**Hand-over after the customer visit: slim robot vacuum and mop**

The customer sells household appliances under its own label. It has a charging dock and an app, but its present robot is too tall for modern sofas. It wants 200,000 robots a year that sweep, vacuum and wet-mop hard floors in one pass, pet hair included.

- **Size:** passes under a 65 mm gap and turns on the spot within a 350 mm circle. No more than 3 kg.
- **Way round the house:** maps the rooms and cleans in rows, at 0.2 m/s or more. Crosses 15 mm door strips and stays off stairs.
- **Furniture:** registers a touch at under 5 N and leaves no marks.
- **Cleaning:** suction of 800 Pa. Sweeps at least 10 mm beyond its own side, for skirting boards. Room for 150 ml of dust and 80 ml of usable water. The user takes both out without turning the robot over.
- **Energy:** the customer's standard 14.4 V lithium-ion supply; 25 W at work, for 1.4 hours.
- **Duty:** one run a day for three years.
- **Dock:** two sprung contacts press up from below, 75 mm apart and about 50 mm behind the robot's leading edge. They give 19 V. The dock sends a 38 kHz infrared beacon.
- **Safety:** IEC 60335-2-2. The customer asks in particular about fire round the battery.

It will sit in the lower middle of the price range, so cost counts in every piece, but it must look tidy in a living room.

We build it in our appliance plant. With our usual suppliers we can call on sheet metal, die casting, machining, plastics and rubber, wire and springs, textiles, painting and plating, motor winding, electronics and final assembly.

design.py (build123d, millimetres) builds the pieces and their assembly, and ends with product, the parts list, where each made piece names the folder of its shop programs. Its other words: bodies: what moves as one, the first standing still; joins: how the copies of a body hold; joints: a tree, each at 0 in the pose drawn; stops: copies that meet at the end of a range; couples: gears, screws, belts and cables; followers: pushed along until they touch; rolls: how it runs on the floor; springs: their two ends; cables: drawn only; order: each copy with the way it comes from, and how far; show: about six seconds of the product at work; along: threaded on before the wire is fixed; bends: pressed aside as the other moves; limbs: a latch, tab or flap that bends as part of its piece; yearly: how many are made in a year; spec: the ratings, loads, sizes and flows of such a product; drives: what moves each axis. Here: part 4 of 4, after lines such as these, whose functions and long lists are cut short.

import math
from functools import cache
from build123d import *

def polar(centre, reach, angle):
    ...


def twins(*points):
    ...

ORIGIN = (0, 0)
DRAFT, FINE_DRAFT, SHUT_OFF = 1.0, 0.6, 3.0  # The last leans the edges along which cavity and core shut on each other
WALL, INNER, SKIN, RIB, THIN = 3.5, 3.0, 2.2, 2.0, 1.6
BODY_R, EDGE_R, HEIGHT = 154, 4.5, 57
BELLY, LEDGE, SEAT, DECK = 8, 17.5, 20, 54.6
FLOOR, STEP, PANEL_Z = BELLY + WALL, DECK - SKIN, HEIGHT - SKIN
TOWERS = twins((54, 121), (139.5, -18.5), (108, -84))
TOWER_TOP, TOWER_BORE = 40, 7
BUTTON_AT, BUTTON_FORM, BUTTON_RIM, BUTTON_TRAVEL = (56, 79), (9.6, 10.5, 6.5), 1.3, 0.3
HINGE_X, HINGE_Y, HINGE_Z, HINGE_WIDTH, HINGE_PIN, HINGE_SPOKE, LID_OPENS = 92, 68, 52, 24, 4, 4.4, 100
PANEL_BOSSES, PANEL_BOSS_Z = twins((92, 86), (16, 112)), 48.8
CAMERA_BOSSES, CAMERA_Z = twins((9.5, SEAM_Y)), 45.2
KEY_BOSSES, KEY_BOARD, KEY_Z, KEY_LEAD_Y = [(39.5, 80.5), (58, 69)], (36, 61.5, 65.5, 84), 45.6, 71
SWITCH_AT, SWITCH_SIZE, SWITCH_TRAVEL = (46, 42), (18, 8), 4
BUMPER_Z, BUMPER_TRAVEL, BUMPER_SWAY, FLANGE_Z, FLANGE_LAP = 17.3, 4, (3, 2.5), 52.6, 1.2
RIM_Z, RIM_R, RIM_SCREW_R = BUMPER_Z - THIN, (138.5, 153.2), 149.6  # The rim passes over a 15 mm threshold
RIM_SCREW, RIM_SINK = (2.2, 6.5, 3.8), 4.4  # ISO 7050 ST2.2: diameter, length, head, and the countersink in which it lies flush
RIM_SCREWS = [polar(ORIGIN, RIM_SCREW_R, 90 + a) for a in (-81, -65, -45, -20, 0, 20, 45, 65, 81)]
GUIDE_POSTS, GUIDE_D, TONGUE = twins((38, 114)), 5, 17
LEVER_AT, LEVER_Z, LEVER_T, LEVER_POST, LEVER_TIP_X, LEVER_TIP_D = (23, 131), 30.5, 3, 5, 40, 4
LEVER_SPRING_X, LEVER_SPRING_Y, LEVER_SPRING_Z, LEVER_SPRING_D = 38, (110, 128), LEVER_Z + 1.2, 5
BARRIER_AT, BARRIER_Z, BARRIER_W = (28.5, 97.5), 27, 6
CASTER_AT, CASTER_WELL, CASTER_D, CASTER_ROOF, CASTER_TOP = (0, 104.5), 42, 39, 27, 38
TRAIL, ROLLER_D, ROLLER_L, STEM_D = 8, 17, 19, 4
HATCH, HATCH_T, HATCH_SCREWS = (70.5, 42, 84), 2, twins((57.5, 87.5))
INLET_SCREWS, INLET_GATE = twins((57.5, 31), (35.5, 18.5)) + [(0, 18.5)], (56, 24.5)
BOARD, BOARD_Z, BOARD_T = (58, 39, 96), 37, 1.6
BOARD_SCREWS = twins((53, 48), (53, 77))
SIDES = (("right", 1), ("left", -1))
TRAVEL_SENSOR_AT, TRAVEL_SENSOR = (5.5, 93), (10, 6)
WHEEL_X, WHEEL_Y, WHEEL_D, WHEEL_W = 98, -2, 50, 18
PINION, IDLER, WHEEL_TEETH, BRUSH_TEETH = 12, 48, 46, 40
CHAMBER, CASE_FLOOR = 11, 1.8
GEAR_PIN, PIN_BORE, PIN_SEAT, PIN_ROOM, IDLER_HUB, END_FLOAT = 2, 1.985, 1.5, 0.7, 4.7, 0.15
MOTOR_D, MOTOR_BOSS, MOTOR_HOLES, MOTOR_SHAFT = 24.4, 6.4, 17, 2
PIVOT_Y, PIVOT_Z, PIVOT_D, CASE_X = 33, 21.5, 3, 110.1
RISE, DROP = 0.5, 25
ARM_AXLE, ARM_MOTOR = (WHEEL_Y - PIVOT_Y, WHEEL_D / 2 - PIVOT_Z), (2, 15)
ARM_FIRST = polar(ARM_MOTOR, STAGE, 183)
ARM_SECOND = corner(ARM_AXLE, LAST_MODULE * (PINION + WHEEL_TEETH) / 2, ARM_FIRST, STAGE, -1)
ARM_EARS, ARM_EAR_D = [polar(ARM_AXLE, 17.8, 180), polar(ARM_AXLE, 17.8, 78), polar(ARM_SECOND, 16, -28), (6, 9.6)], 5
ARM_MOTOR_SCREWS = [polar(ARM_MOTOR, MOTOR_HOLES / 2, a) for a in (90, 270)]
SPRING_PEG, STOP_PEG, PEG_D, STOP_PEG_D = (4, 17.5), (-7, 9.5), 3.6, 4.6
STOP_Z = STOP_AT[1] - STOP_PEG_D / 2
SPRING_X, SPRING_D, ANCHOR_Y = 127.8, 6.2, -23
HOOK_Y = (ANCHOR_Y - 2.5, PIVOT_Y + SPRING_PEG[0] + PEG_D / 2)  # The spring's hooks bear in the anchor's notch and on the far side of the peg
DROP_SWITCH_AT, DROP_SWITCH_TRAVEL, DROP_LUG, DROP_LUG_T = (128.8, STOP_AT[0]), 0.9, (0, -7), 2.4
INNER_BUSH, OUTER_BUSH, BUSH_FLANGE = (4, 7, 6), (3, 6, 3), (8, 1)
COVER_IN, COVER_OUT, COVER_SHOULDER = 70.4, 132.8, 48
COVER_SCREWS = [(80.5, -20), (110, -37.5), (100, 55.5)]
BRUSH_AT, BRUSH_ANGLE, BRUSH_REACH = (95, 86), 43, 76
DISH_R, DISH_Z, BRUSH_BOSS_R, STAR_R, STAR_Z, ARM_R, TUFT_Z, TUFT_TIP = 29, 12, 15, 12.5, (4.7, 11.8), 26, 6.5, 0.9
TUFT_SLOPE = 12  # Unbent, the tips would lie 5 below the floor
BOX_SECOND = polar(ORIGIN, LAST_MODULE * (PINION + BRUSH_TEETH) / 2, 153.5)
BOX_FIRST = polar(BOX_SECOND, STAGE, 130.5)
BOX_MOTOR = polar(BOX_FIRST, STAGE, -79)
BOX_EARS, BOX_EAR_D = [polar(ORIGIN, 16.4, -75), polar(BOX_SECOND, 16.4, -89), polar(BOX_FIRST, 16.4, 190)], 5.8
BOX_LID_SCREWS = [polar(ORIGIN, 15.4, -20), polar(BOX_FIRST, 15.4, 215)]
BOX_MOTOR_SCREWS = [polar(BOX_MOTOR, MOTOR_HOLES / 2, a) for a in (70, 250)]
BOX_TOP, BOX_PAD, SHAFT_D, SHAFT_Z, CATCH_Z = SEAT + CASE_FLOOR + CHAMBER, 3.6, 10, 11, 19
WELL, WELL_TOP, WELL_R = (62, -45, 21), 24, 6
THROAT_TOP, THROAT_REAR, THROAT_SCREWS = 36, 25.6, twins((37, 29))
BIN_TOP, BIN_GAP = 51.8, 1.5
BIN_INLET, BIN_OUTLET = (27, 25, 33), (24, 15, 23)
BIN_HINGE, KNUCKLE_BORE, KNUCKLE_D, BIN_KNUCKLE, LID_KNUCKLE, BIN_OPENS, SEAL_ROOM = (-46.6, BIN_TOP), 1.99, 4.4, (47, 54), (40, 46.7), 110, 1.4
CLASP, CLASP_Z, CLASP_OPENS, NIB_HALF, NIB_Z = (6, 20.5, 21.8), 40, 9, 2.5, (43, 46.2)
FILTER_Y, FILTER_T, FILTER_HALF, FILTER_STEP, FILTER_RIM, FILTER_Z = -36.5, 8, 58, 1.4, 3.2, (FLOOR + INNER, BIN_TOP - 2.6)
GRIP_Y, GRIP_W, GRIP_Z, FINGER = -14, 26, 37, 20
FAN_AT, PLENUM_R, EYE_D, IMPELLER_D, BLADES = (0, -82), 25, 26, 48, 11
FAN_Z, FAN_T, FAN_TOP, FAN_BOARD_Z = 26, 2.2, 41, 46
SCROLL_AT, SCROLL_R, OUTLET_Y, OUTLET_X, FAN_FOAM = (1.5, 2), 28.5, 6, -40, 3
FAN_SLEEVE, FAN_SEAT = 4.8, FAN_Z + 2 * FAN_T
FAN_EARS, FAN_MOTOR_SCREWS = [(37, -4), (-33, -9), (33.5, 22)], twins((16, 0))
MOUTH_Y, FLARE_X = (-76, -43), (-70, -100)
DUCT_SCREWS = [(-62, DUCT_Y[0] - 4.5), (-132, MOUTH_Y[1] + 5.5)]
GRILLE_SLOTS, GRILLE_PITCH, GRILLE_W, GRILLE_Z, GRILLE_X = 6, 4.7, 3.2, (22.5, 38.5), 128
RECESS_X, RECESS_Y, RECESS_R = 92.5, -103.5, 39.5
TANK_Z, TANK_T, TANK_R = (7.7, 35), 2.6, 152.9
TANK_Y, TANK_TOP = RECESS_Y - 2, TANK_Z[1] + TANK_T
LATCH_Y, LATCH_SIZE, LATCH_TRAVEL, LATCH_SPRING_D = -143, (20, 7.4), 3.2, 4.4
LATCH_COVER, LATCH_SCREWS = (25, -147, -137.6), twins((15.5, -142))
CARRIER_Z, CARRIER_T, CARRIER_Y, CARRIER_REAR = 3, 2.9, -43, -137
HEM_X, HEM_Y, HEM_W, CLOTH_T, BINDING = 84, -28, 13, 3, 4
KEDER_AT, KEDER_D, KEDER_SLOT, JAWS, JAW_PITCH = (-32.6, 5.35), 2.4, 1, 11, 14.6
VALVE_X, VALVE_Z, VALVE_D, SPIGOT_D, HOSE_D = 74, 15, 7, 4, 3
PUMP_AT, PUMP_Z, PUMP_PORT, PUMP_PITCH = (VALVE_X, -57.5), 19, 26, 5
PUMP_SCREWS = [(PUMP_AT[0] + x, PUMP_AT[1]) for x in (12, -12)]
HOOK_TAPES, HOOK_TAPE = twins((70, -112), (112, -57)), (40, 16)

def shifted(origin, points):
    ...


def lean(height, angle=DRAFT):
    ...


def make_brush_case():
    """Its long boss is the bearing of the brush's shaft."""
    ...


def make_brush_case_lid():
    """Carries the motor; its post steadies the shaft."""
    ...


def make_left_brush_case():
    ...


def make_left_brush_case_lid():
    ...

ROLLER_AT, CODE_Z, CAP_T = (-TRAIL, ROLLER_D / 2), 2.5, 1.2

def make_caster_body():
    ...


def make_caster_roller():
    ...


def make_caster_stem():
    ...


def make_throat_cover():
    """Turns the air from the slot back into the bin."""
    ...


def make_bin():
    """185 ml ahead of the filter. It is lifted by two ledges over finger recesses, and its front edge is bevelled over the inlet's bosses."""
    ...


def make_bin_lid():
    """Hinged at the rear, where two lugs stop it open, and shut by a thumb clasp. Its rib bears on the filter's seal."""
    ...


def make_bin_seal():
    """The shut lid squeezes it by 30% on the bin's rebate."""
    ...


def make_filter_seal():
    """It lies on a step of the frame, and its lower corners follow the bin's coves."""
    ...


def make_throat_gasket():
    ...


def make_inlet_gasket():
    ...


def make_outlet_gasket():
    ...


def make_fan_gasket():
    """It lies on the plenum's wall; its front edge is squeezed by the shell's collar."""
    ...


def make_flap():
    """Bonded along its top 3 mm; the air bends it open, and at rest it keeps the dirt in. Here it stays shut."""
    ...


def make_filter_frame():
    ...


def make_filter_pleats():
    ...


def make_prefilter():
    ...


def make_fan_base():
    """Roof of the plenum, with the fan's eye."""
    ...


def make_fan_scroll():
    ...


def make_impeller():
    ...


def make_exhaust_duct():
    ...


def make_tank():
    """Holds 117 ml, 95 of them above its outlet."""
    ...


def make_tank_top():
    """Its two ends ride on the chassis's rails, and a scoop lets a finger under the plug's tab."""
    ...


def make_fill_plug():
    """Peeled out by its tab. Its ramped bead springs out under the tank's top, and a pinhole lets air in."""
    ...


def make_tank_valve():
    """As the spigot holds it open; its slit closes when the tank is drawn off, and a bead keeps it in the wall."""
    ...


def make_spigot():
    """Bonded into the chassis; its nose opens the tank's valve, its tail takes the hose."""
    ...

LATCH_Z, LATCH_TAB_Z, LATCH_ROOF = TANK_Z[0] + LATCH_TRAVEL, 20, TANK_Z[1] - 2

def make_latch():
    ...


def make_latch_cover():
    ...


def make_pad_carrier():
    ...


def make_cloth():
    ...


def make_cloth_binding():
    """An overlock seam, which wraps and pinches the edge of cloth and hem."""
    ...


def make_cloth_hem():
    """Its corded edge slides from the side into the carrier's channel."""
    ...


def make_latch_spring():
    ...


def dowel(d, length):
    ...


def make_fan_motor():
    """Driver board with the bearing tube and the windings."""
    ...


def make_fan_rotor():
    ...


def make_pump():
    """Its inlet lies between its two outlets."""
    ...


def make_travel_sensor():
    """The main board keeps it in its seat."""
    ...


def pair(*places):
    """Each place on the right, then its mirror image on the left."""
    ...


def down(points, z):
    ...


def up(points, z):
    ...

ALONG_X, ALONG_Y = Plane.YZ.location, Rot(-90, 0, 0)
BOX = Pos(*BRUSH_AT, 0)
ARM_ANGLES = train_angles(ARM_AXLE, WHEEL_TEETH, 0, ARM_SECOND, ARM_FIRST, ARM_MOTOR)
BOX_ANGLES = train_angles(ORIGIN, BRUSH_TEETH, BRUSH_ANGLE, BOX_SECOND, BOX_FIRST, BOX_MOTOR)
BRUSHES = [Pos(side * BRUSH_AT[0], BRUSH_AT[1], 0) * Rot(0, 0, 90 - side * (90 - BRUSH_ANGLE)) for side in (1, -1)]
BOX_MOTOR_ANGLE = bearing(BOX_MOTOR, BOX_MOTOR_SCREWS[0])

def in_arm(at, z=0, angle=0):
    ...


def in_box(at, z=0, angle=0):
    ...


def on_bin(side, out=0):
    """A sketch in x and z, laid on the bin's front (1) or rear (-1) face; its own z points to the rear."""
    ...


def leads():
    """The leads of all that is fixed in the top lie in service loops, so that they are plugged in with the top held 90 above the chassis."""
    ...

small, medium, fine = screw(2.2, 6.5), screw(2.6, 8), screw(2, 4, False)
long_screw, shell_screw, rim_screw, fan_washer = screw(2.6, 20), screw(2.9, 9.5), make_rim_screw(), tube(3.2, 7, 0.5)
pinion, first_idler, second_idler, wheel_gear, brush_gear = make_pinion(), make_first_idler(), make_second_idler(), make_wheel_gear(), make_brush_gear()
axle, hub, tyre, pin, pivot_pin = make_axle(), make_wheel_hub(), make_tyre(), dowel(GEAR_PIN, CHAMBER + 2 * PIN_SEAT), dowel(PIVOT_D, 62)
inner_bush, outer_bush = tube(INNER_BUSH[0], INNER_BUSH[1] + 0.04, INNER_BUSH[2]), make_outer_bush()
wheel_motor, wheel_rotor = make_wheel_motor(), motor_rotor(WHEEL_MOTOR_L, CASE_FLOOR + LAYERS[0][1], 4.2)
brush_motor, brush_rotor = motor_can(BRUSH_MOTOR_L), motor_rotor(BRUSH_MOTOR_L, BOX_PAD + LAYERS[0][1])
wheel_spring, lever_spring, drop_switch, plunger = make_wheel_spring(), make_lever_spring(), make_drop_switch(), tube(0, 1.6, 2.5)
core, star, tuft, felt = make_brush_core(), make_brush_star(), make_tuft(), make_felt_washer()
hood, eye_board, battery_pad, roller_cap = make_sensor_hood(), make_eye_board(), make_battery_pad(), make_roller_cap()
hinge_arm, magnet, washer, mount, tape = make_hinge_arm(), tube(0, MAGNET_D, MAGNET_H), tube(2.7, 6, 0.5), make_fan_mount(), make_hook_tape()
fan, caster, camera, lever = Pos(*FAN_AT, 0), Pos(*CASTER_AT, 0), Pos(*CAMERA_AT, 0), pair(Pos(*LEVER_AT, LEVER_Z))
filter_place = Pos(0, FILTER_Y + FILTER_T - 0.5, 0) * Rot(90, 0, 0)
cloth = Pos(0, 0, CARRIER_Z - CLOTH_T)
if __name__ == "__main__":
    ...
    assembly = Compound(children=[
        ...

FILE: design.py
        *[place * wheel_motor for place in in_arm(ARM_MOTOR, -CASE_FLOOR, 90)],  # Wheel motor
        *[place * wheel_rotor for place in in_arm(ARM_MOTOR, -CASE_FLOOR)],  # Wheel rotor
        *[place * pinion for place in in_arm(ARM_MOTOR, 0, ARM_ANGLES[2]) + in_box(BOX_MOTOR, 0, BOX_ANGLES[2])],  # Pinion
        *[place * first_idler for place in in_arm(ARM_FIRST, 0, ARM_ANGLES[1]) + in_box(BOX_FIRST, 0, BOX_ANGLES[1])],  # First idler
        *[place * second_idler for place in in_arm(ARM_SECOND, 0, ARM_ANGLES[0]) + in_box(BOX_SECOND, 0, BOX_ANGLES[0])],  # Second idler
        *[place * pin for place in in_arm(ARM_FIRST, -PIN_SEAT) + in_box(BOX_FIRST, -PIN_SEAT)],  # First pin
        *[place * pin for place in in_arm(ARM_SECOND, -PIN_SEAT) + in_box(BOX_SECOND, -PIN_SEAT)],  # Second pin
        *[place * wheel_gear for place in in_arm(ARM_AXLE)],  # Wheel gear
        *[place * axle for place in in_arm(ARM_AXLE)],  # Axle
        *[place * hub for place in in_arm(ARM_AXLE)],  # Wheel hub
        *[Pos(x, y, WHEEL_D / 2) * ALONG_X * tyre for x, y in twins((WHEEL_X, WHEEL_Y))],  # Tyre
        *[place * inner_bush for place in in_arm(ARM_AXLE, -INNER_BUSH[2])],  # Inner bush
        *[place * outer_bush for place in in_arm(ARM_AXLE, CHAMBER)],  # Outer bush
        *[place * pivot_pin for place in in_arm(ORIGIN, COVER_IN + 0.2 - CASE_X)],  # Pivot pin
        *[Pos(x, y, PIVOT_Z + SPRING_PEG[1]) * ALONG_Y * wheel_spring for x, y in twins((SPRING_X, HOOK_Y[0]))],  # Wheel spring
        *[place * drop_switch for place in down(twins(DROP_SWITCH_AT), SEAT)],  # Drop switch
        *[place * plunger for place in down(twins(DROP_SWITCH_AT), STOP_Z + 0.6 - 2.5)],  # Drop plunger
        pair(BOX)[0] * make_brush_case(),  # Right brush case-1
        pair(BOX)[1] * make_left_brush_case(),  # Left brush case-1
        pair(BOX)[0] * make_brush_case_lid(),  # Right brush case lid-1
        pair(BOX)[1] * make_left_brush_case_lid(),  # Left brush case lid-1
        *[place * brush_motor for place in in_box(BOX_MOTOR, -BOX_PAD, BOX_MOTOR_ANGLE)],  # Brush motor
        *[place * brush_rotor for place in in_box(BOX_MOTOR, -BOX_PAD)],  # Brush rotor
        BRUSHES[0] * brush_gear,  # Right brush gear-1
        BRUSHES[1] * brush_gear,  # Left brush gear-1
        BRUSHES[0] * core,  # Right brush core-1
        BRUSHES[1] * core,  # Left brush core-1
        *[place * star for place in BRUSHES],  # Brush star
        *[place * Rot(0, 0, a) * tuft for place in BRUSHES for a in (0, 120, 240)],  # Tuft
        *[place * felt for place in down(twins(BRUSH_AT), DISH_Z)],  # Felt washer
        caster * make_caster_body(),  # Caster body-1
        caster * make_caster_stem(),  # Caster stem-1
        caster * Pos(0, *ROLLER_AT) * ALONG_X * make_caster_roller(),  # Caster roller-1
        *[caster * Pos(0, *ROLLER_AT) * ALONG_X * turn * roller_cap for turn in (Rot(0, 0, 0), Rot(180, 0, 45))],  # Roller cap
        caster * Pos(-13, *ROLLER_AT) * ALONG_X * dowel(GEAR_PIN, 26),  # Roller pin-1
        Pos(*TRAVEL_SENSOR_AT, CASTER_ROOF + INNER) * make_travel_sensor(),  # Travel sensor-1
        make_throat_cover(),  # Throat cover-1
        Pos(0, THROAT_REAR - lean(WELL_TOP), 0) * Rot(90 - DRAFT, 0, 0) * make_throat_gasket(),  # Throat gasket-1
        make_bin(),  # Bin-1
        make_bin_lid(),  # Bin lid-1
        *[place * pin for place in pair(Pos(LID_KNUCKLE[0], *BIN_HINGE) * ALONG_X)],  # Bin pin
        Pos(0, 0, BIN_TOP - 2) * make_bin_seal(),  # Bin seal-1
        on_bin(1, 2) * make_inlet_gasket(),  # Inlet gasket-1
        on_bin(-1) * make_outlet_gasket(),  # Outlet gasket-1
        on_bin(1, -INNER) * make_flap(),  # Flap-1
        filter_place * make_filter_frame(),  # Filter frame-1
        filter_place * Pos(0, 0, FILTER_T - 2.5) * make_filter_seal(),  # Filter seal-1
        filter_place * make_filter_pleats(),  # Filter pleats-1
        filter_place * Pos(0, 0, -0.5) * make_prefilter(),  # Prefilter-1
        Pos(0, 0, FAN_Z - FAN_FOAM) * make_fan_gasket(),  # Fan gasket-1
        *[fan * place * mount for place in down(FAN_EARS, FAN_Z - 1.75)],  # Fan mount
        fan * make_fan_base(),  # Fan base-1
        fan * make_fan_scroll(),  # Fan scroll-1
        fan * make_impeller(),  # Impeller-1
        fan * make_fan_motor(),  # Fan motor-1
        fan * make_fan_rotor(),  # Fan rotor-1
        make_exhaust_duct(),  # Exhaust duct-1
        Pos(*PUMP_AT, PUMP_Z) * make_pump(),  # Pump-1
        Pos(VALVE_X, RECESS_Y, VALVE_Z) * Rot(90, 0, 0) * make_spigot(),  # Spigot-1
        make_tank(),  # Tank-1
        make_tank_top(),  # Tank top-1
        make_fill_plug(),  # Fill plug-1
        Pos(VALVE_X, TANK_Y + 0.1, VALVE_Z) * Rot(90, 0, 0) * make_tank_valve(),  # Tank valve-1
        Pos(0, LATCH_Y, 0) * make_latch(),  # Latch-1
        Pos(0, LATCH_Y, TANK_Z[0]) * make_latch_spring(),  # Latch spring-1
        make_latch_cover(),  # Latch cover-1
        make_pad_carrier(),  # Pad carrier-1
        *[place * tape for place in down(HOOK_TAPES, CARRIER_Z)],  # Hook tape
        cloth * make_cloth(),  # Cloth-1
        cloth * make_cloth_binding(),  # Cloth binding-1
        make_cloth_hem(),  # Cloth hem-1
        *[place * shell_screw for place in up(TOWERS, TOWER_TOP - WALL)],  # Shell screw
        *[place * rim_screw for place in up(RIM_SCREWS, RIM_Z)],  # Rim screw
        *[place * small for place in up(INLET_SCREWS, BELLY + 0.9)],  # Inlet screw
        *[place * medium for place in up(HATCH_SCREWS, BELLY + 0.8)],  # Battery screw
        *[place * small for place in up(PANEL_BOSSES, PANEL_BOSS_Z - 1.8)],  # Panel screw
        *[place * small for place in up(CAMERA_BOSSES, CAMERA_Z - 1.2)],  # Camera screw
        *[place * small for place in up(KEY_BOSSES, KEY_Z - 1.2)],  # Button screw
        *[place * small for place in up(LATCH_SCREWS, TANK_Z[0] - 1.8)],  # Latch screw
        *[place * small for place in down(BOARD_SCREWS, BOARD_Z + BOARD_T)],  # Board screw
        *[place * small for place in down(twins(LEVER_AT), LEVER_Z + LEVER_T + 0.7)],  # Lever screw
        *[place * small for place in down(twins(BARRIER_AT), BARRIER_Z + THIN)],  # Barrier screw
        *[place * small for place in down(THROAT_SCREWS, WELL_TOP + THIN)],  # Throat screw
        *[place * small for place in down(PUMP_SCREWS, PUMP_Z + 2)],  # Pump screw
        *[place * medium for place in down(DUCT_SCREWS, SEAT + RIB)],  # Duct screw
        *[fan * place * fan_washer for place in down(FAN_EARS, FAN_SEAT)],  # Fan washer
        *[fan * place * medium for place in down(FAN_EARS, FAN_SEAT + 0.5)],  # Fan screw
        *[fan * place * small for place in down(FAN_MOTOR_SCREWS, FAN_BOARD_Z + THIN)],  # Fan motor screw
        *[place * medium for place in down(twins(*COVER_SCREWS), SEAT + RIB)],  # Cover screw
        *[place * long_screw for place in down(twins(*shifted(BRUSH_AT, BOX_EARS)), BOX_TOP + THIN)],  # Brush case screw
        *[place * small for place in down(twins(*shifted(BRUSH_AT, BOX_LID_SCREWS)), BOX_TOP + THIN)],  # Brush lid screw
        *[place * small for place in down(twins(*shifted(DROP_SWITCH_AT, [DROP_LUG])), SEAT + DROP_LUG_T)],  # Drop switch screw
        *[place * small for at in ARM_EARS for place in in_arm(at, CHAMBER + THIN)],  # Gearcase screw
        *[place * fine for at in ARM_MOTOR_SCREWS for place in in_arm(at)],  # Wheel motor screw
        *[place * fine for at in BOX_MOTOR_SCREWS for place in in_box(at, -1.8)],  # Brush motor screw
    ])


# The product


def copies(name, count, first=1, step=1):
    return [f"{name}-{k}" for k in range(first, count + 1, step)]


def made(material, finish, folder=None, **more):
    return {"folder": folder, "material": material, "finish": finish, **more}


def bought(name, finish, material, grams, **more):
    return {"bought": name, "finish": finish, "material": material, "grams": grams, **more}


def put(*names, way=None, travel=40, **more):
    return {"put": list(names), **({"from": way, "travel": travel} if way else {}), **more}


def hinge(name, on, at, axis, limits=None, **more):
    return {"name": name, "type": "hinge", "on": on, "moves": name, "at": list(at), "axis": axis, **({"range": limits} if limits else {}), **more}


def slide(name, on, at, axis, limits, **more):
    return {"name": name, "type": "slide", "on": on, "moves": name, "at": list(at), "axis": axis, "range": limits, **more}


X, Y, Z, UNDER, BEHIND = [1, 0, 0], [0, 1, 0], [0, 0, 1], [0, 0, -1], [0, -1, 0]
BLACK, WHITE, GREY, DARK, SMOKE = "#1c1c1e plastic", "#f2f4f3 plastic", "#bebfc1 plastic", "#303234 plastic", "#77758a plastic"
WHEEL_MOTOR = "brushed DC motor, 370 size with two M2 holes, 12 V, 6500 rpm, 2.2 mN m rated, 12 mN m stalled, with knurled shaft and Hall encoder"
BRUSH_MOTOR = "flat brushed DC motor, 300 size with two M2 holes, 12 V, 8000 rpm, 0.9 mN m rated, 3 mN m stalled, with knurled shaft"
FAN_MOTOR = "brushless outrunner motor on its driver board, 14.4 V 12 W, 15000 rpm, ball bearings, knurled shaft, speed signal"
DROP_SWITCH, KEY_SWITCH, MAIN_SWITCH = "microswitch 8.2 x 3 with screw lug, 30 V 0.5 A", "tactile switch 6 x 6, 12 V 50 mA", "snap-in slide switch 18 x 8, 30 V 6 A"
MOTOR_THREADS = [{"male": False, "d": 2, "pitch": 0.4, "from": [x, 0, 0], "to": [x, 0, -3.4]} for x, _ in twins((MOTOR_HOLES / 2, 0))]

pieces = {
    "Chassis": made("PC-ABS V0", BLACK),
    "Battery panel": made("PC-ABS V0", DARK),
    "Battery pad": made("foam", "black foam"),
    "Inlet frame": made("PC-ABS", DARK),
    "Inlet strip": made("TPE", "#3c3c3e rubber"),
    "Charging pad": made("brass C260", "nickel", set=True),
    "Cliff window": made("PC", "#3a3438 plastic"),
    "Sensor hood": made("ABS", BLACK),
    "Sensor board": made("FR4", "green"),
    "Eye board": made("FR4", "green"),
    "Main board": made("FR4", "green"),
    "Button board": made("FR4", "green"),
    "Top shell": made("PC-ABS", GREY),
    "Front panel": made("PC", WHITE),
    "Lid": made("PC", WHITE),
    "Hinge arm": made("PC", WHITE),
    "Camera bezel": made("ABS", "#c9cbce plastic"),
    "Camera face": made("PC", "#050506 plastic"),
    "Lens cover": made("PC", "clear"),
    "Button": made("PC", WHITE),
    "Bumper": made("PC-ABS", GREY),
    "Bumper rim": made("PC-ABS", DARK),
    "Bumper window": made("acrylic", "#0a0a0c plastic"),
    "Bumper cushion": made("rubber EPDM", "#b4b5b7 rubber"),
    "Wheel hub": made("PC-ABS", BLACK),
    "Tyre": made("rubber NR", "#7d7f82 rubber"),
    "Axle": made("stainless steel 304", "stainless steel"),
    "Pinion": made("acetal (POM)", "#d8d4c4 plastic"),
    "First idler": made("acetal (POM)", "white plastic"),
    "Second idler": made("PA6", "#e6dfc8 plastic"),
    "Wheel gear": made("acetal (POM)", "white plastic"),
    "Right brush gear": made("acetal (POM)", "#b8323c plastic", "brush_gear"),
    "Left brush gear": made("acetal (POM)", "#9cb03c plastic", "brush_gear"),
    "Right brush core": made("acetal (POM)", "#b8525a plastic", "brush_core"),
    "Left brush core": made("acetal (POM)", "#a4b05a plastic", "brush_core"),
    "Brush star": made("TPU", "#6f6e6a rubber"),
    "Felt washer": made("felt", "dark grey felt"),
    "Caster body": made("acetal (POM)", BLACK),
    "Caster roller": made("ABS", DARK),
    "Roller cap": made("ABS", "white plastic"),
    "Caster stem": made("stainless steel 304", "stainless steel"),
    "Throat cover": made("PC-ABS", BLACK),
    "Bin": made("PC", "clear"),
    "Bin lid": made("PC", "#5a5c60 plastic"),
    "Bin seal": made("foam", "black foam"),
    "Throat gasket": made("foam", "black foam"),
    "Filter seal": made("foam", "black foam"),
    "Inlet gasket": made("foam", "black foam"),
    "Outlet gasket": made("foam", "black foam"),
    "Fan gasket": made("foam", "black foam"),
    "Flap": made("rubber EPDM", "grey rubber"),
    "Filter frame": made("ABS", "#8a8c90 plastic"),
    "Prefilter": made("fabric", "light grey fabric"),
    "Fan mount": made("rubber EPDM", "black rubber"),
    "Fan base": made("PBT-GF30", "#55585c plastic"),
    "Fan scroll": made("PBT-GF30", "#55585c plastic"),
    "Impeller": made("PA6-GF30", BLACK),
    "Exhaust duct": made("PC-ABS", BLACK),
    "Spigot": made("PC", "white plastic"),
    "Tank": made("PC", SMOKE),
    "Tank top": made("PC", SMOKE),
    "Fill plug": made("silicone", "#2f4fc0 rubber"),
    "Latch": made("acetal (POM)", DARK),
    "Latch cover": made("ABS", "#565c72 plastic"),
    "Pad carrier": made("PC-ABS", "#9a9a9c plastic"),
    "Cloth": made("fabric", "#8fcdee fabric"),
    "Wheel spring": made("stainless steel 304", "stainless steel"),
    "Lever spring": made("stainless steel 304", "stainless steel"),
    "Latch spring": made("stainless steel 304", "stainless steel"),
    "Battery": bought("lithium-ion battery pack 14.4 V 3500 mAh, four 18650 cells with protection board and thermistor", "#2468c8 plastic", "steel", 215),
    "Camera": bought("wide-angle camera module 3.3 V 0.3 W", BLACK, "PC", 4),
    "Speaker": bought("speaker 23 mm, 32 ohm 0.5 W", BLACK, "steel", 5),
    "Pump": bought("diaphragm water pump 5 V 0.6 W with check valves", "white plastic", "acetal (POM)", 18),
    "Tank valve": bought("self-closing silicone cross-slit valve for a 7 mm hole", "grey rubber", "silicone", 0.2),
    "Light barrier": bought("slotted photo-interrupter 3.3 V", BLACK, "PC", 1),
    "Travel sensor": bought("reflective infrared sensor 3.3 V", BLACK, "PC", 1),
    "Wheel motor": bought(WHEEL_MOTOR, "zinc steel", "steel", 38, threads=MOTOR_THREADS),
    "Wheel rotor": bought(WHEEL_MOTOR, "steel", "steel", 18),
    "Brush motor": bought(BRUSH_MOTOR, "zinc steel", "steel", 16, threads=MOTOR_THREADS),
    "Brush rotor": bought(BRUSH_MOTOR, "steel", "steel", 6),
    "Fan motor": bought(FAN_MOTOR, "green", "steel", 18),
    "Fan rotor": bought(FAN_MOTOR, "zinc steel", "steel", 10),
    "Drop switch": bought(DROP_SWITCH, BLACK, "PBT-GF30", 0.4),
    "Drop plunger": bought(DROP_SWITCH, "red plastic", "acetal (POM)", 0.01),
    "Key switch": bought(KEY_SWITCH, BLACK, "PBT-GF30", 0.3),
    "Key plunger": bought(KEY_SWITCH, BLACK, "PBT-GF30", 0.1),
    "Main switch": bought(MAIN_SWITCH, BLACK, "PBT-GF30", 2),
    "Switch slider": bought(MAIN_SWITCH, "red plastic", "acetal (POM)", 0.3),
    "Inner bush": bought("sintered bronze bush 4 x 7 x 6", "bronze", "sintered bronze", 1.1),
    "Outer bush": bought("flanged sintered bronze bush 3 x 6 x 3, flange 8 x 1", "bronze", "sintered bronze", 0.6),
    "Pivot pin": bought("ground steel shaft 3 x 62", "steel", "steel", 3.4),
    "Tuft": bought("nylon bristle tuft, 58 long", "#4a4a4c plastic", "PA6", 0.3, flexible=True),
    "Filter pleats": bought("pleated EPA E10 filter paper 110 x 28 x 6", "white paper", "card", 3),
    "Cloth hem": bought("keder tape with 2.4 mm cord, 167 long", "#2fa6e0 fabric", "fabric", 4),
    "Cloth binding": bought("polyester overlock yarn", "#55c0e2 fabric", "fabric", 2),
    "Hook tape": bought("self-adhesive hook tape 40 x 16", "white fabric", "fabric", 0.3),
    "Magnet": {"bought": "MAGNET 6x2"},
    "First pin": {"bought": "ISO2338 2x14"},
    "Second pin": {"bought": "ISO2338 2x14"},
    "Bin pin": bought("stainless hinge pin 2 x 14, knurled at one end", "stainless steel", "stainless steel 304", 0.3),
    "Roller pin": bought("plain ground stainless shaft 2 x 26", "stainless steel", "stainless steel 304", 0.6),
    "Rim screw": bought("countersunk tapping screw ISO 7050 ST2.2 x 6.5", "blackened steel", "steel", 0.2,
                        threads=[{"male": True, "d": RIM_SCREW[0], "pitch": -0.8, "from": [0, 0, (RIM_SCREW[0] - RIM_SINK) / 2], "to": [0, 0, -RIM_SCREW[1]]}]),
    "Lever washer": {"bought": "ISO7089 M2.5"},
    "Fan washer": {"bought": "ISO7089 M3"},
}
for hand in ("Right", "Left"):
    pieces |= {f"{hand} gearcase": made("PA6-GF30", BLACK), f"{hand} gearcase lid": made("PA6-GF30", BLACK), f"{hand} wheel cover": made("PC-ABS", DARK),
               f"{hand} brush case": made("PC-ABS", BLACK), f"{hand} brush case lid": made("PC-ABS", BLACK), f"{hand} bumper lever": made("acetal (POM)", "white plastic")}
for size, uses in {"TAPPING 2.2x6.5": "Inlet, Panel, Camera, Button, Latch, Board, Lever, Barrier, Throat, Pump, Fan motor, Gearcase, Brush lid, Drop switch", "TAPPING 2.6x8": "Battery, Duct, Cover, Fan",
                   "TAPPING 2.6x20": "Brush case", "TAPPING 2.9x9.5": "Shell", "ISO7045 M2x4": "Wheel motor, Brush motor"}.items():
    pieces |= {f"{use} screw": {"bought": size, "finish": "blackened steel"} for use in uses.split(", ")}
# The motors' screws carry a locking patch; the latch's stand in the wet
pieces["Latch screw"]["finish"] = "stainless steel"
for name, piece in pieces.items():
    if "folder" in piece:
        piece["folder"] = piece["folder"] or name.lower().replace(" ", "_")

bodies = {
    "frame": ["Chassis-1"],
    "bumper": ["Bumper-1", "Bumper rim-1", "Bumper window-1", "Bumper cushion-1", *copies("Eye board", 4), *copies("Rim screw", 9)],
    "lid": ["Lid-1", "Hinge arm-1", "Hinge arm-2", "Magnet-2"],
    "button": ["Button-1", "Key plunger-1"],
    "main switch": ["Switch slider-1"],
    "caster": ["Caster body-1", "Caster stem-1", "Roller pin-1"],
    "roller": ["Caster roller-1", *copies("Roller cap", 2)],
    "fan": ["Fan rotor-1", "Impeller-1"],
    "bin": ["Bin-1", "Inlet gasket-1", "Outlet gasket-1", "Flap-1", *copies("Bin pin", 2)],
    "bin lid": ["Bin lid-1", "Bin seal-1"],
    "filter": ["Filter frame-1", "Filter seal-1", "Filter pleats-1", "Prefilter-1"],
    "tank": ["Tank-1", "Tank top-1", "Fill plug-1", "Tank valve-1", "Latch cover-1", "Latch spring-1", "Pad carrier-1", *copies("Latch screw", 2), *copies("Hook tape", 4)],
    "latch": ["Latch-1"],
    "cloth": ["Cloth-1", "Cloth binding-1", "Cloth hem-1"],
}
BIN_OUT = {"lid": LID_OPENS, "bin": 50, "bin clasp": CLASP_OPENS}
joints = [
    slide("bumper", "frame", (0, GUIDE_POSTS[0][1], FLANGE_Z + 1), BEHIND, [0, BUMPER_TRAVEL]),
    hinge("lid", "frame", (0, HINGE_Y, HINGE_Z), [-1, 0, 0], [0, LID_OPENS], holds_by="hand"),  # Two magnets keep it shut, and open it leans past centre
    slide("button", "frame", (*BUTTON_AT, PANEL_Z), UNDER, [0, BUTTON_TRAVEL], holds_by=["Key switch-1", "Key plunger-1"]),
    slide("main switch", "frame", (*SWITCH_AT, STEP), [-1, 0, 0], [0, SWITCH_TRAVEL], holds_by=["Main switch-1", "Switch slider-1"]),
    hinge("caster", "frame", (*CASTER_AT, CASTER_ROOF), Z),
    hinge("roller", "caster", (0, CASTER_AT[1] - TRAIL, ROLLER_D / 2), X),
    hinge("fan", "frame", (*FAN_AT, FAN_BOARD_Z), Z),
    slide("bin", "frame", (0, GRIP_Y, WELL_TOP), Z, [0, 50], comes_out=True, after={"lid": LID_OPENS}, holds_by=["Inlet gasket-1", "Top shell-1"]),
    hinge("bin lid", "bin", (0, *BIN_HINGE), X, [0, BIN_OPENS], after=BIN_OUT, holds_by=["Bin lid-1", "Bin-1"]),
    slide("filter", "bin", (0, FILTER_Y + FILTER_T / 2, FILTER_Z[0]), Z, [0, 36], comes_out=True, after=BIN_OUT | {"bin lid": BIN_OPENS}, holds_by=["Filter seal-1", "Bin-1"]),
    slide("tank", "frame", (0, TANK_Y - 8, TANK_Z[1]), BEHIND, [0, 130], comes_out=True, after={"latch": LATCH_TRAVEL}),
    slide("latch", "tank", (0, LATCH_Y, LATCH_TAB_Z), UNDER, [0, LATCH_TRAVEL]),
    slide("cloth", "tank", (0, *KEDER_AT), X, [0, 2 * HEM_X], loose=True),  # It is peeled off the hook tapes first
]
stops = [
    {"joint": "bumper", "at": 0, "between": ["Bumper-1", "Top shell-1"]},
    {"joint": "bumper", "at": BUMPER_TRAVEL, "between": ["Bumper-1", "Top shell-1"]},
    {"joint": "lid", "at": 0, "between": ["Lid-1", "Top shell-1"]},
    {"joint": "lid", "at": LID_OPENS, "between": ["Hinge arm-1", "Top shell-1"]},
    {"joint": "button", "at": BUTTON_TRAVEL, "between": ["Key plunger-1", "Key switch-1"]},
    {"joint": "bin", "at": 0, "between": ["Bin-1", "Chassis-1"]},
    {"joint": "bin lid", "at": 0, "between": ["Bin lid-1", "Bin-1"]},
    {"joint": "bin lid", "at": BIN_OPENS, "between": ["Bin lid-1", "Bin-1"]},
    {"joint": "filter", "at": 0, "between": ["Filter frame-1", "Bin-1"]},
    {"joint": "tank", "at": 0, "between": ["Tank top-1", "Chassis-1"]},
    {"joint": "latch", "at": 0, "between": ["Latch-1", "Tank top-1"]},
    {"joint": "latch", "at": LATCH_TRAVEL, "between": ["Latch-1", "Latch cover-1"]},
]
joins = [
    *[[f"{part}-{k}", f"Sensor hood-{k}", "glue"] for part in ("Sensor board", "Cliff window") for k in (1, 2, 3)],
    *[[part, "Bumper-1", "glue"] for part in ("Bumper window-1", "Bumper cushion-1", *copies("Eye board", 4))],
    *[[part, "Top shell-1", "glue"] for part in ("Camera bezel-1", "Magnet-1")],
    *[[part, "Chassis-1", "glue"] for part in [*copies("Felt washer", 2), *copies("Battery pad", 2), "Spigot-1"]],
    ["Main switch-1", "Top shell-1", "snap"], ["Key switch-1", "Button board-1", "solder"],
    ["Camera face-1", "Camera bezel-1", "glue"], ["Lens cover-1", "Camera face-1", "glue"],
    ["Hinge arm-1", "Lid-1", "weld"], ["Hinge arm-2", "Lid-1", "weld"], ["Magnet-2", "Lid-1", "glue"],
    ["Caster stem-1", "Caster body-1", "snap"], ["Roller pin-1", "Caster body-1", "press"], *[[cap, "Caster roller-1", "press"] for cap in copies("Roller cap", 2)],
    ["Impeller-1", "Fan rotor-1", "press"], ["Fan gasket-1", "Fan base-1", "glue"], ["Throat gasket-1", "Throat cover-1", "glue"], ["Filter seal-1", "Filter frame-1", "glue"],
    *[[part, "Bin-1", "glue"] for part in ("Inlet gasket-1", "Outlet gasket-1", "Flap-1")], *[[part, "Bin-1", "press"] for part in copies("Bin pin", 2)],
    ["Bin seal-1", "Bin lid-1", "glue"], ["Filter pleats-1", "Filter frame-1", "glue"], ["Prefilter-1", "Filter frame-1", "glue"],
    ["Tank top-1", "Tank-1", "weld"], ["Pad carrier-1", "Tank-1", "weld"], ["Fill plug-1", "Tank top-1", "snap"], ["Tank valve-1", "Tank-1", "snap"],
    *[[part, "Pad carrier-1", "glue"] for part in copies("Hook tape", 4)],
    ["Cloth binding-1", "Cloth-1", "sew"], ["Cloth hem-1", "Cloth-1", "sew"],
]
springs = [{"copy": "Latch spring-1", "from": ["tank", [0, LATCH_Y, TANK_Z[0]]], "to": ["latch", [0, LATCH_Y, LATCH_ROOF]]}]
drives = [{"joint": "fan", "by": ["Fan motor-1", "Fan rotor-1"], "rated": 0.006, "peak": 0.012, "speed": 15000 * 6}]
couples, followers, bends, modules = [], [], [], []


def gear_train(name, on, n, output, output_teeth, rotor, axes, axis):
    """Bodies, hinges and meshes from an output gear back to its motor."""
    driver, wheel, teeth = name, output, output_teeth
    for stage, parts, at in zip(("second idler", "first idler", "rotor"), ([f"Second idler-{n}"], [f"First idler-{n}"], [f"Pinion-{n}", rotor]), axes):
        body = f"{name} {stage}"
        bodies[body] = parts
        joints.append(hinge(body, on, at, axis))
        couples.append({"follows": body, "drive": driver, "ratio": -teeth / PINION, "between": [parts[0], wheel]})
        driver, wheel, teeth = body, parts[0], IDLER
    joins.append([f"Pinion-{n}", rotor, "press"])

for n, (hand, s) in enumerate(SIDES, 1):
    Hand, arm, wheel, brush, lever_body, switch = hand.title(), f"{hand} arm", f"{hand} wheel", f"{hand} brush", f"{hand} lever", f"{hand} drop switch"
    case, case_lid, cover, box, box_lid, shaft, brush_core, feeler = (f"{Hand} {part}-1" for part in ("gearcase", "gearcase lid", "wheel cover", "brush case", "brush case lid", "brush gear", "brush core", "bumper lever"))
    outward, inward, m = [s, 0, 0], [-s, 0, 0], n + 2
    on_arm = lambda at, x=CASE_X + CHAMBER / 2: [s * x, PIVOT_Y + at[0], PIVOT_Z + at[1]]
    on_box = lambda at: [s * (BRUSH_AT[0] + at[0]), BRUSH_AT[1] + at[1], BOX_TOP - CHAMBER / 2]
    case_screws, motor_screws, tufts = copies("Gearcase screw", 2 * len(ARM_EARS), n, 2), copies("Wheel motor screw", 4, n, 2), copies("Tuft", 3 * n, 3 * n - 2)

    bodies[arm] = [case, case_lid, *(f"{part}-{n}" for part in ("Wheel motor", "First pin", "Second pin", "Inner bush", "Outer bush")), *case_screws, *motor_screws]
    bodies[wheel] = [f"{part}-{n}" for part in ("Wheel hub", "Tyre", "Axle", "Wheel gear")]
    bodies[brush] = [shaft, brush_core, f"Brush star-{n}", *tufts]
    bodies[lever_body], bodies[switch] = [feeler], [f"Drop plunger-{n}"]
    joints += [hinge(arm, "frame", on_arm(ORIGIN), X, [-RISE, DROP], lifted=True), hinge(wheel, arm, on_arm(ARM_AXLE, CASE_X), X), hinge(brush, "frame", on_box(ORIGIN), Z),
               hinge(lever_body, "frame", (s * LEVER_AT[0], LEVER_AT[1], LEVER_Z + LEVER_T / 2), [0, 0, -s], [0, 17]),
               slide(switch, "frame", (s * DROP_SWITCH_AT[0], DROP_SWITCH_AT[1], STOP_Z), UNDER, [0, DROP_SWITCH_TRAVEL])]
    gear_train(wheel, arm, n, f"Wheel gear-{n}", WHEEL_TEETH, f"Wheel rotor-{n}", [on_arm(at) for at in (ARM_SECOND, ARM_FIRST, ARM_MOTOR)], X)
    gear_train(brush, "frame", m, shaft, BRUSH_TEETH, f"Brush rotor-{n}", [on_box(at) for at in (BOX_SECOND, BOX_FIRST, BOX_MOTOR)], Z)
    stops += [{"joint": arm, "at": -RISE, "between": [case, cover]}, {"joint": arm, "at": DROP, "between": [case_lid, "Chassis-1"]}]
    followers += [{"joint": lever_body, "between": [feeler, "Bumper-1"], "toward": -1}, {"joint": switch, "between": [f"Drop plunger-{n}", case_lid], "toward": -1}]
    bends += [[tufts[2 if s > 0 else 1], part] for part in (case, case_lid)]
    springs += [{"copy": f"Wheel spring-{n}", "from": ["frame", [s * SPRING_X, HOOK_Y[0], PIVOT_Z + SPRING_PEG[1]]], "to": [arm, on_arm((HOOK_Y[1] - PIVOT_Y, SPRING_PEG[1]), SPRING_X)]},
                {"copy": f"Lever spring-{n}", "from": ["frame", [s * LEVER_SPRING_X, LEVER_SPRING_Y[0], LEVER_SPRING_Z]], "to": [lever_body, [s * LEVER_SPRING_X, LEVER_SPRING_Y[1], LEVER_SPRING_Z]]}]
    drives += [{"joint": wheel, "by": [f"Wheel motor-{n}", f"Wheel rotor-{n}"], "rated": 0.09, "peak": 0.25, "speed": 105 * 6},
               {"joint": brush, "by": [f"Brush motor-{n}", f"Brush rotor-{n}"], "rated": 0.03, "peak": 0.08, "speed": 150 * 6}]
    joins += [[f"{part}-{n}", seat, "press"] for part, seat in (("Inner bush", case), ("Outer bush", case_lid), ("Axle", f"Wheel hub-{n}"), ("Axle", f"Wheel gear-{n}"), ("Tyre", f"Wheel hub-{n}"))]
    joins += [[f"{part}-{k}", seat, "press"] for part in ("First pin", "Second pin") for k, seat in ((n, case), (m, box))]
    joins += [[f"Brush star-{n}", insert, "overmould"] for insert in (brush_core, *tufts)] + [[brush_core, shaft, "snap"]]
    modules += [
        {"group": wheel, "steps": [put(f"Wheel hub-{n}"), put(f"Tyre-{n}", way=outward), put(f"Axle-{n}", way=inward)]},
        {"group": f"{arm} lid", "steps": [put(case_lid), put(f"Outer bush-{n}", way=inward)]},
        {"group": arm, "steps": [
            put(case), put(f"Inner bush-{n}", way=inward), put(f"First pin-{n}", f"Second pin-{n}", way=outward),
            put(f"Wheel motor-{n}", f"Wheel rotor-{n}", way=inward), put(*motor_screws, way=outward),
            *(put(f"{part}-{n}", way=outward) for part in ("Pinion", "First idler", "Second idler", "Wheel gear")),
            put(f"@{arm} lid", way=outward), put(*case_screws, way=outward), put(f"@{wheel}", way=inward, travel=70), put(f"Pivot pin-{n}", way=outward, travel=70)]},
        put(f"Drop switch-{n}", f"Drop plunger-{n}", way=Z), put(f"Drop switch screw-{n}", way=Z),
        put(f"@{arm}", way=Z, travel=60), put(f"Wheel spring-{n}", way=Z), put(cover, way=Z), put(*copies("Cover screw", 6, n, 2), way=Z),
        {"group": f"{brush} motor", "steps": [put(box_lid), put(f"Brush motor-{n}", f"Brush rotor-{n}", way=Z), put(*copies("Brush motor screw", 4, n, 2), way=UNDER), put(f"Pinion-{m}", way=UNDER)]},
        {"group": f"{brush} drive", "steps": [
            put(box), put(f"First pin-{m}", f"Second pin-{m}", way=Z), put(shaft, way=Z), put(f"Second idler-{m}", way=Z), put(f"First idler-{m}", way=Z),
            put(f"@{brush} motor", way=Z), put(*copies("Brush lid screw", 4, n, 2), way=Z)]},
        put(f"@{brush} drive", way=Z), put(*copies("Brush case screw", 6, n, 2), way=Z),
        put(feeler, way=Z), put(f"Lever washer-{n}", way=Z), put(f"Lever screw-{n}", way=Z), put(f"Lever spring-{n}", way=Z),
        put(f"Light barrier-{n}", path=[[0, -6, 0], [0, 0, 30]]), put(f"Barrier screw-{n}", way=Z),
    ]


def brush_steps(n, hand, s):
    ways = [[*polar(ORIGIN, 1, 90 - s * (90 - BRUSH_ANGLE) + a), -lean(1, TUFT_SLOPE)] for a in (0, 120, 240)]
    steps = [put(f"{hand.title()} brush core-1"), put(f"Brush star-{n}", way=Z), *(put(f"Tuft-{3 * n - 2 + k}", way=way, travel=20) for k, way in enumerate(ways))]
    return [{"group": f"{hand} brush", "steps": steps}, put(f"Felt washer-{n}", way=UNDER), put(f"@{hand} brush", way=UNDER)]


order = [
    put("Chassis-1"), put(*copies("Charging pad", 2), way=UNDER), put(*copies("Cliff window", 3), way=Z), put(*copies("Sensor hood", 3), way=Z), put(*copies("Sensor board", 3), way=Z),
    {"group": "roller", "steps": [put("Caster roller-1"), put("Roller cap-1", way=X), put("Roller cap-2", way=[-1, 0, 0])]},
    {"group": "caster", "steps": [put("Caster body-1"), put("@roller", way=UNDER), put("Roller pin-1", way=X)]},
    put("@caster", way=UNDER), put("Caster stem-1", way=Z), put("Travel sensor-1", way=Z), put("Spigot-1", way=BEHIND, travel=60),
    *modules,
    {"group": "throat", "steps": [put("Throat cover-1"), put("Throat gasket-1", way=BEHIND)]},
    put("@throat", way=Z), put(*copies("Throat screw", 2), way=Z), put("Pump-1", way=Z), put(*copies("Pump screw", 2), way=Z),
    {"group": "fan", "steps": [put("Fan scroll-1"), put("Fan motor-1", "Fan rotor-1", way=Z), put(*copies("Fan motor screw", 2), way=Z), put("Impeller-1", way=UNDER),
                               put("Fan base-1", way=UNDER), put("Fan gasket-1", way=UNDER)]},
    put(*copies("Fan mount", 3), way=Z), put("@fan", way=Z), put(*copies("Fan washer", 3), way=Z), put(*copies("Fan screw", 3), way=Z), put("Exhaust duct-1", way=Z), put(*copies("Duct screw", 2), way=Z),
    put("Speaker-1", way=Z), put("Main board-1", way=Z), put(*copies("Board screw", 4), way=Z),
    {"group": "filter", "steps": [put("Filter frame-1"), put("Filter pleats-1", way=BEHIND), put("Filter seal-1", way=BEHIND), put("Prefilter-1", way=Y)]},
    {"group": "bin lid", "steps": [put("Bin lid-1"), put("Bin seal-1", way=UNDER)]},
    {"group": "bin", "steps": [put("Bin-1"), put("Inlet gasket-1", way=Y), put("Outlet gasket-1", way=BEHIND), put("Flap-1", path=[[0, -5, 0], [0, 0, 40]]), put("@filter", way=Z, travel=50),
                               put("@bin lid", way=Z), put("Bin pin-1", way=X), put("Bin pin-2", way=[-1, 0, 0])]},
    {"group": "bumper", "steps": [put("Bumper-1"), put("Bumper window-1", way=Y, travel=160), put("Bumper cushion-1", way=Y, travel=160), put(*copies("Eye board", 2), way=BEHIND),
                                  put("Eye board-3", way=[-1, 0, 0]), put("Eye board-4", way=X)]},
    {"group": "lid", "steps": [put("Lid-1"), put("Hinge arm-1", "Hinge arm-2", "Magnet-2", way=UNDER)]},
    {"group": "key", "steps": [put("Button board-1"), put("Key switch-1", "Key plunger-1", way=Z)]},
    {"group": "top", "steps": [
        put("Top shell-1"), put("Camera-1", way=UNDER), put(*copies("Camera screw", 2), way=UNDER), put("@key", way=UNDER), put(*copies("Button screw", 2), way=UNDER),
        put("Main switch-1", "Switch slider-1", way=Z), put("Magnet-1", "Button-1", "Camera bezel-1", way=Z), put("Camera face-1", way=Z), put("Lens cover-1", way=Z),
        put("@bin", way=Z, travel=50),  # It really goes in last, through the open lid
        put("@bumper", way=Z), put("@lid", way=Z), put("Front panel-1", way=Z), put(*copies("Panel screw", 4), way=UNDER)]},
    put("@top", way=Z, travel=50), put(*copies("Shell screw", 6), way=UNDER, travel=50), put("Bumper rim-1", way=UNDER), put(*copies("Rim screw", 9), way=UNDER),
    put(*copies("Battery pad", 2), way=UNDER), put("Battery-1", way=UNDER), put("Battery panel-1", way=UNDER), put(*copies("Battery screw", 2), way=UNDER),
    put("Inlet strip-1", way=UNDER), put("Inlet frame-1", way=UNDER), put(*copies("Inlet screw", 5), way=UNDER),
    {"group": "cloth", "steps": [put("Cloth-1"), put("Cloth hem-1", way=Y), put("Cloth binding-1", in_place="threaded")]},
    {"group": "tank", "steps": [put("Tank-1"), put("Tank valve-1", way=Y), put("Tank top-1", way=Z), put("Fill plug-1", way=Z), put("Pad carrier-1", way=UNDER),
                                put(*copies("Hook tape", 4), way=UNDER), put("@cloth", way=X, travel=310)]},
    put("@tank", way=BEHIND, travel=140), put("Latch-1", way=UNDER), put("Latch spring-1", way=UNDER), put("Latch cover-1", way=UNDER), put(*copies("Latch screw", 2), way=UNDER),
    *(step for n, (hand, s) in enumerate(SIDES, 1) for step in brush_steps(n, hand, s)),
]


def sweeping(turns, **more):
    return {"right brush": 360 * turns, "left brush": -360 * turns, "fan": 1440 * turns, **more}


product = {
    "name": "Slim robot vacuum and mop with upward camera",
    "yearly": 200000,
    "pieces": pieces,
    "bodies": bodies,
    "joins": joins,
    "joints": joints,
    "limbs": [{"name": "bin clasp", "of": "Bin lid-1", "box": [[-CLASP[0] - 1, CLASP[1] - 0.1, CLASP_Z - 1], [CLASP[0] + 1, CLASP[2] + 3, BIN_TOP - 0.5]],
               "at": [0, sum(CLASP[1:]) / 2, BIN_TOP - 0.5], "axis": X, "range": [0, CLASP_OPENS]}],
    "stops": stops,
    "couples": couples,
    "followers": followers,
    "bends": bends,
    "springs": springs,
    "drives": drives,
    "rolls": {"along": Y, "wheels": [["right wheel", "Tyre-1"], ["left wheel", "Tyre-2"], ["roller", "Caster roller-1"]]},
    # Rails, all from the 14.4 V 3500 mAh pack through a 5 A slow fuse and the main switch, on Micro-Fit plugs and 20 AWG: 1.75 A (25 W) at work, 4.3 A with every motor at its peak.
    #   The dock's 19 V comes in by the two pads (two wires each) to a charger chip, which gives 1 A and 16.8 V on the pack's side of the switch, and watches thermistor and time.
    #   VBAT 14.4 V: wheel motors (0.25 A, 0.85 A at the bridges' limit; two DRV8870; six-wire leads with their encoders), brush motors (0.1 A, 0.3 A stalled; low-side switches;
    #     two wires each), fan (0.85 A, 1.7 A peak; its own driver, speed set and read by the controller; four wires on a PH plug). The controller reads wheel and brush currents.
    #   +5V, 0.8 A, step-down converter: pump (0.12 A) and speaker (low-side switches; two wires each), and the 3.3 V regulator.
    #   +3V3, 0.5 A: controller, radio and vision module, gyro, camera (six wires), encoders, two light barriers and travel sensor (three wires each), button board (four wires),
    #     three cliff boards (four wires) and four eyes with receivers for the dock's beacon (five wires). Their emitters are pulsed, and a drop is assumed unless the echo follows.
    #   Stop: the main switch cuts every drive, on the dock too; the two wheel-drop switches (two wires each) make the controller brake the wheels by shorting their motors.
    "cables": leads(),
    "order": order,
    "show": [
        {"move": sweeping(4, roll=300), "seconds": 2, "steady": True},
        {"move": sweeping(4.5, bumper=BUMPER_TRAVEL), "seconds": 0.3, "steady": True},
        {"move": sweeping(7, roll=120, bumper=0, caster=180), "seconds": 1.4, "steady": True},
        {"move": {"lid": LID_OPENS}, "seconds": 1},
        {"move": {"bin": 45}, "seconds": 0.7},
        {"move": {"bin": 0}, "seconds": 0.5},
        {"move": {"lid": 0}, "seconds": 0.7},
    ],
    "spec": {"size": [310, 310, HEIGHT], "grams": 2500, "volts": 14.4, "watts": 25, "run_hours": 1.4, "flows": [
        {"of": "water", "bar": 0.01, "in": [VALVE_X, TANK_Y - 12, VALVE_Z], "out": [VALVE_X, RECESS_Y + WALL + 3, VALVE_Z], "bore": 0.8},
        {"of": "air", "bar": 0.01, "in": [0, FILTER_Y - 2, sum(BIN_OUTLET[1:]) / 2], "out": [-125, sum(MOUTH_Y) / 2, sum(GRILLE_Z) / 2], "bore": 6}]},
}
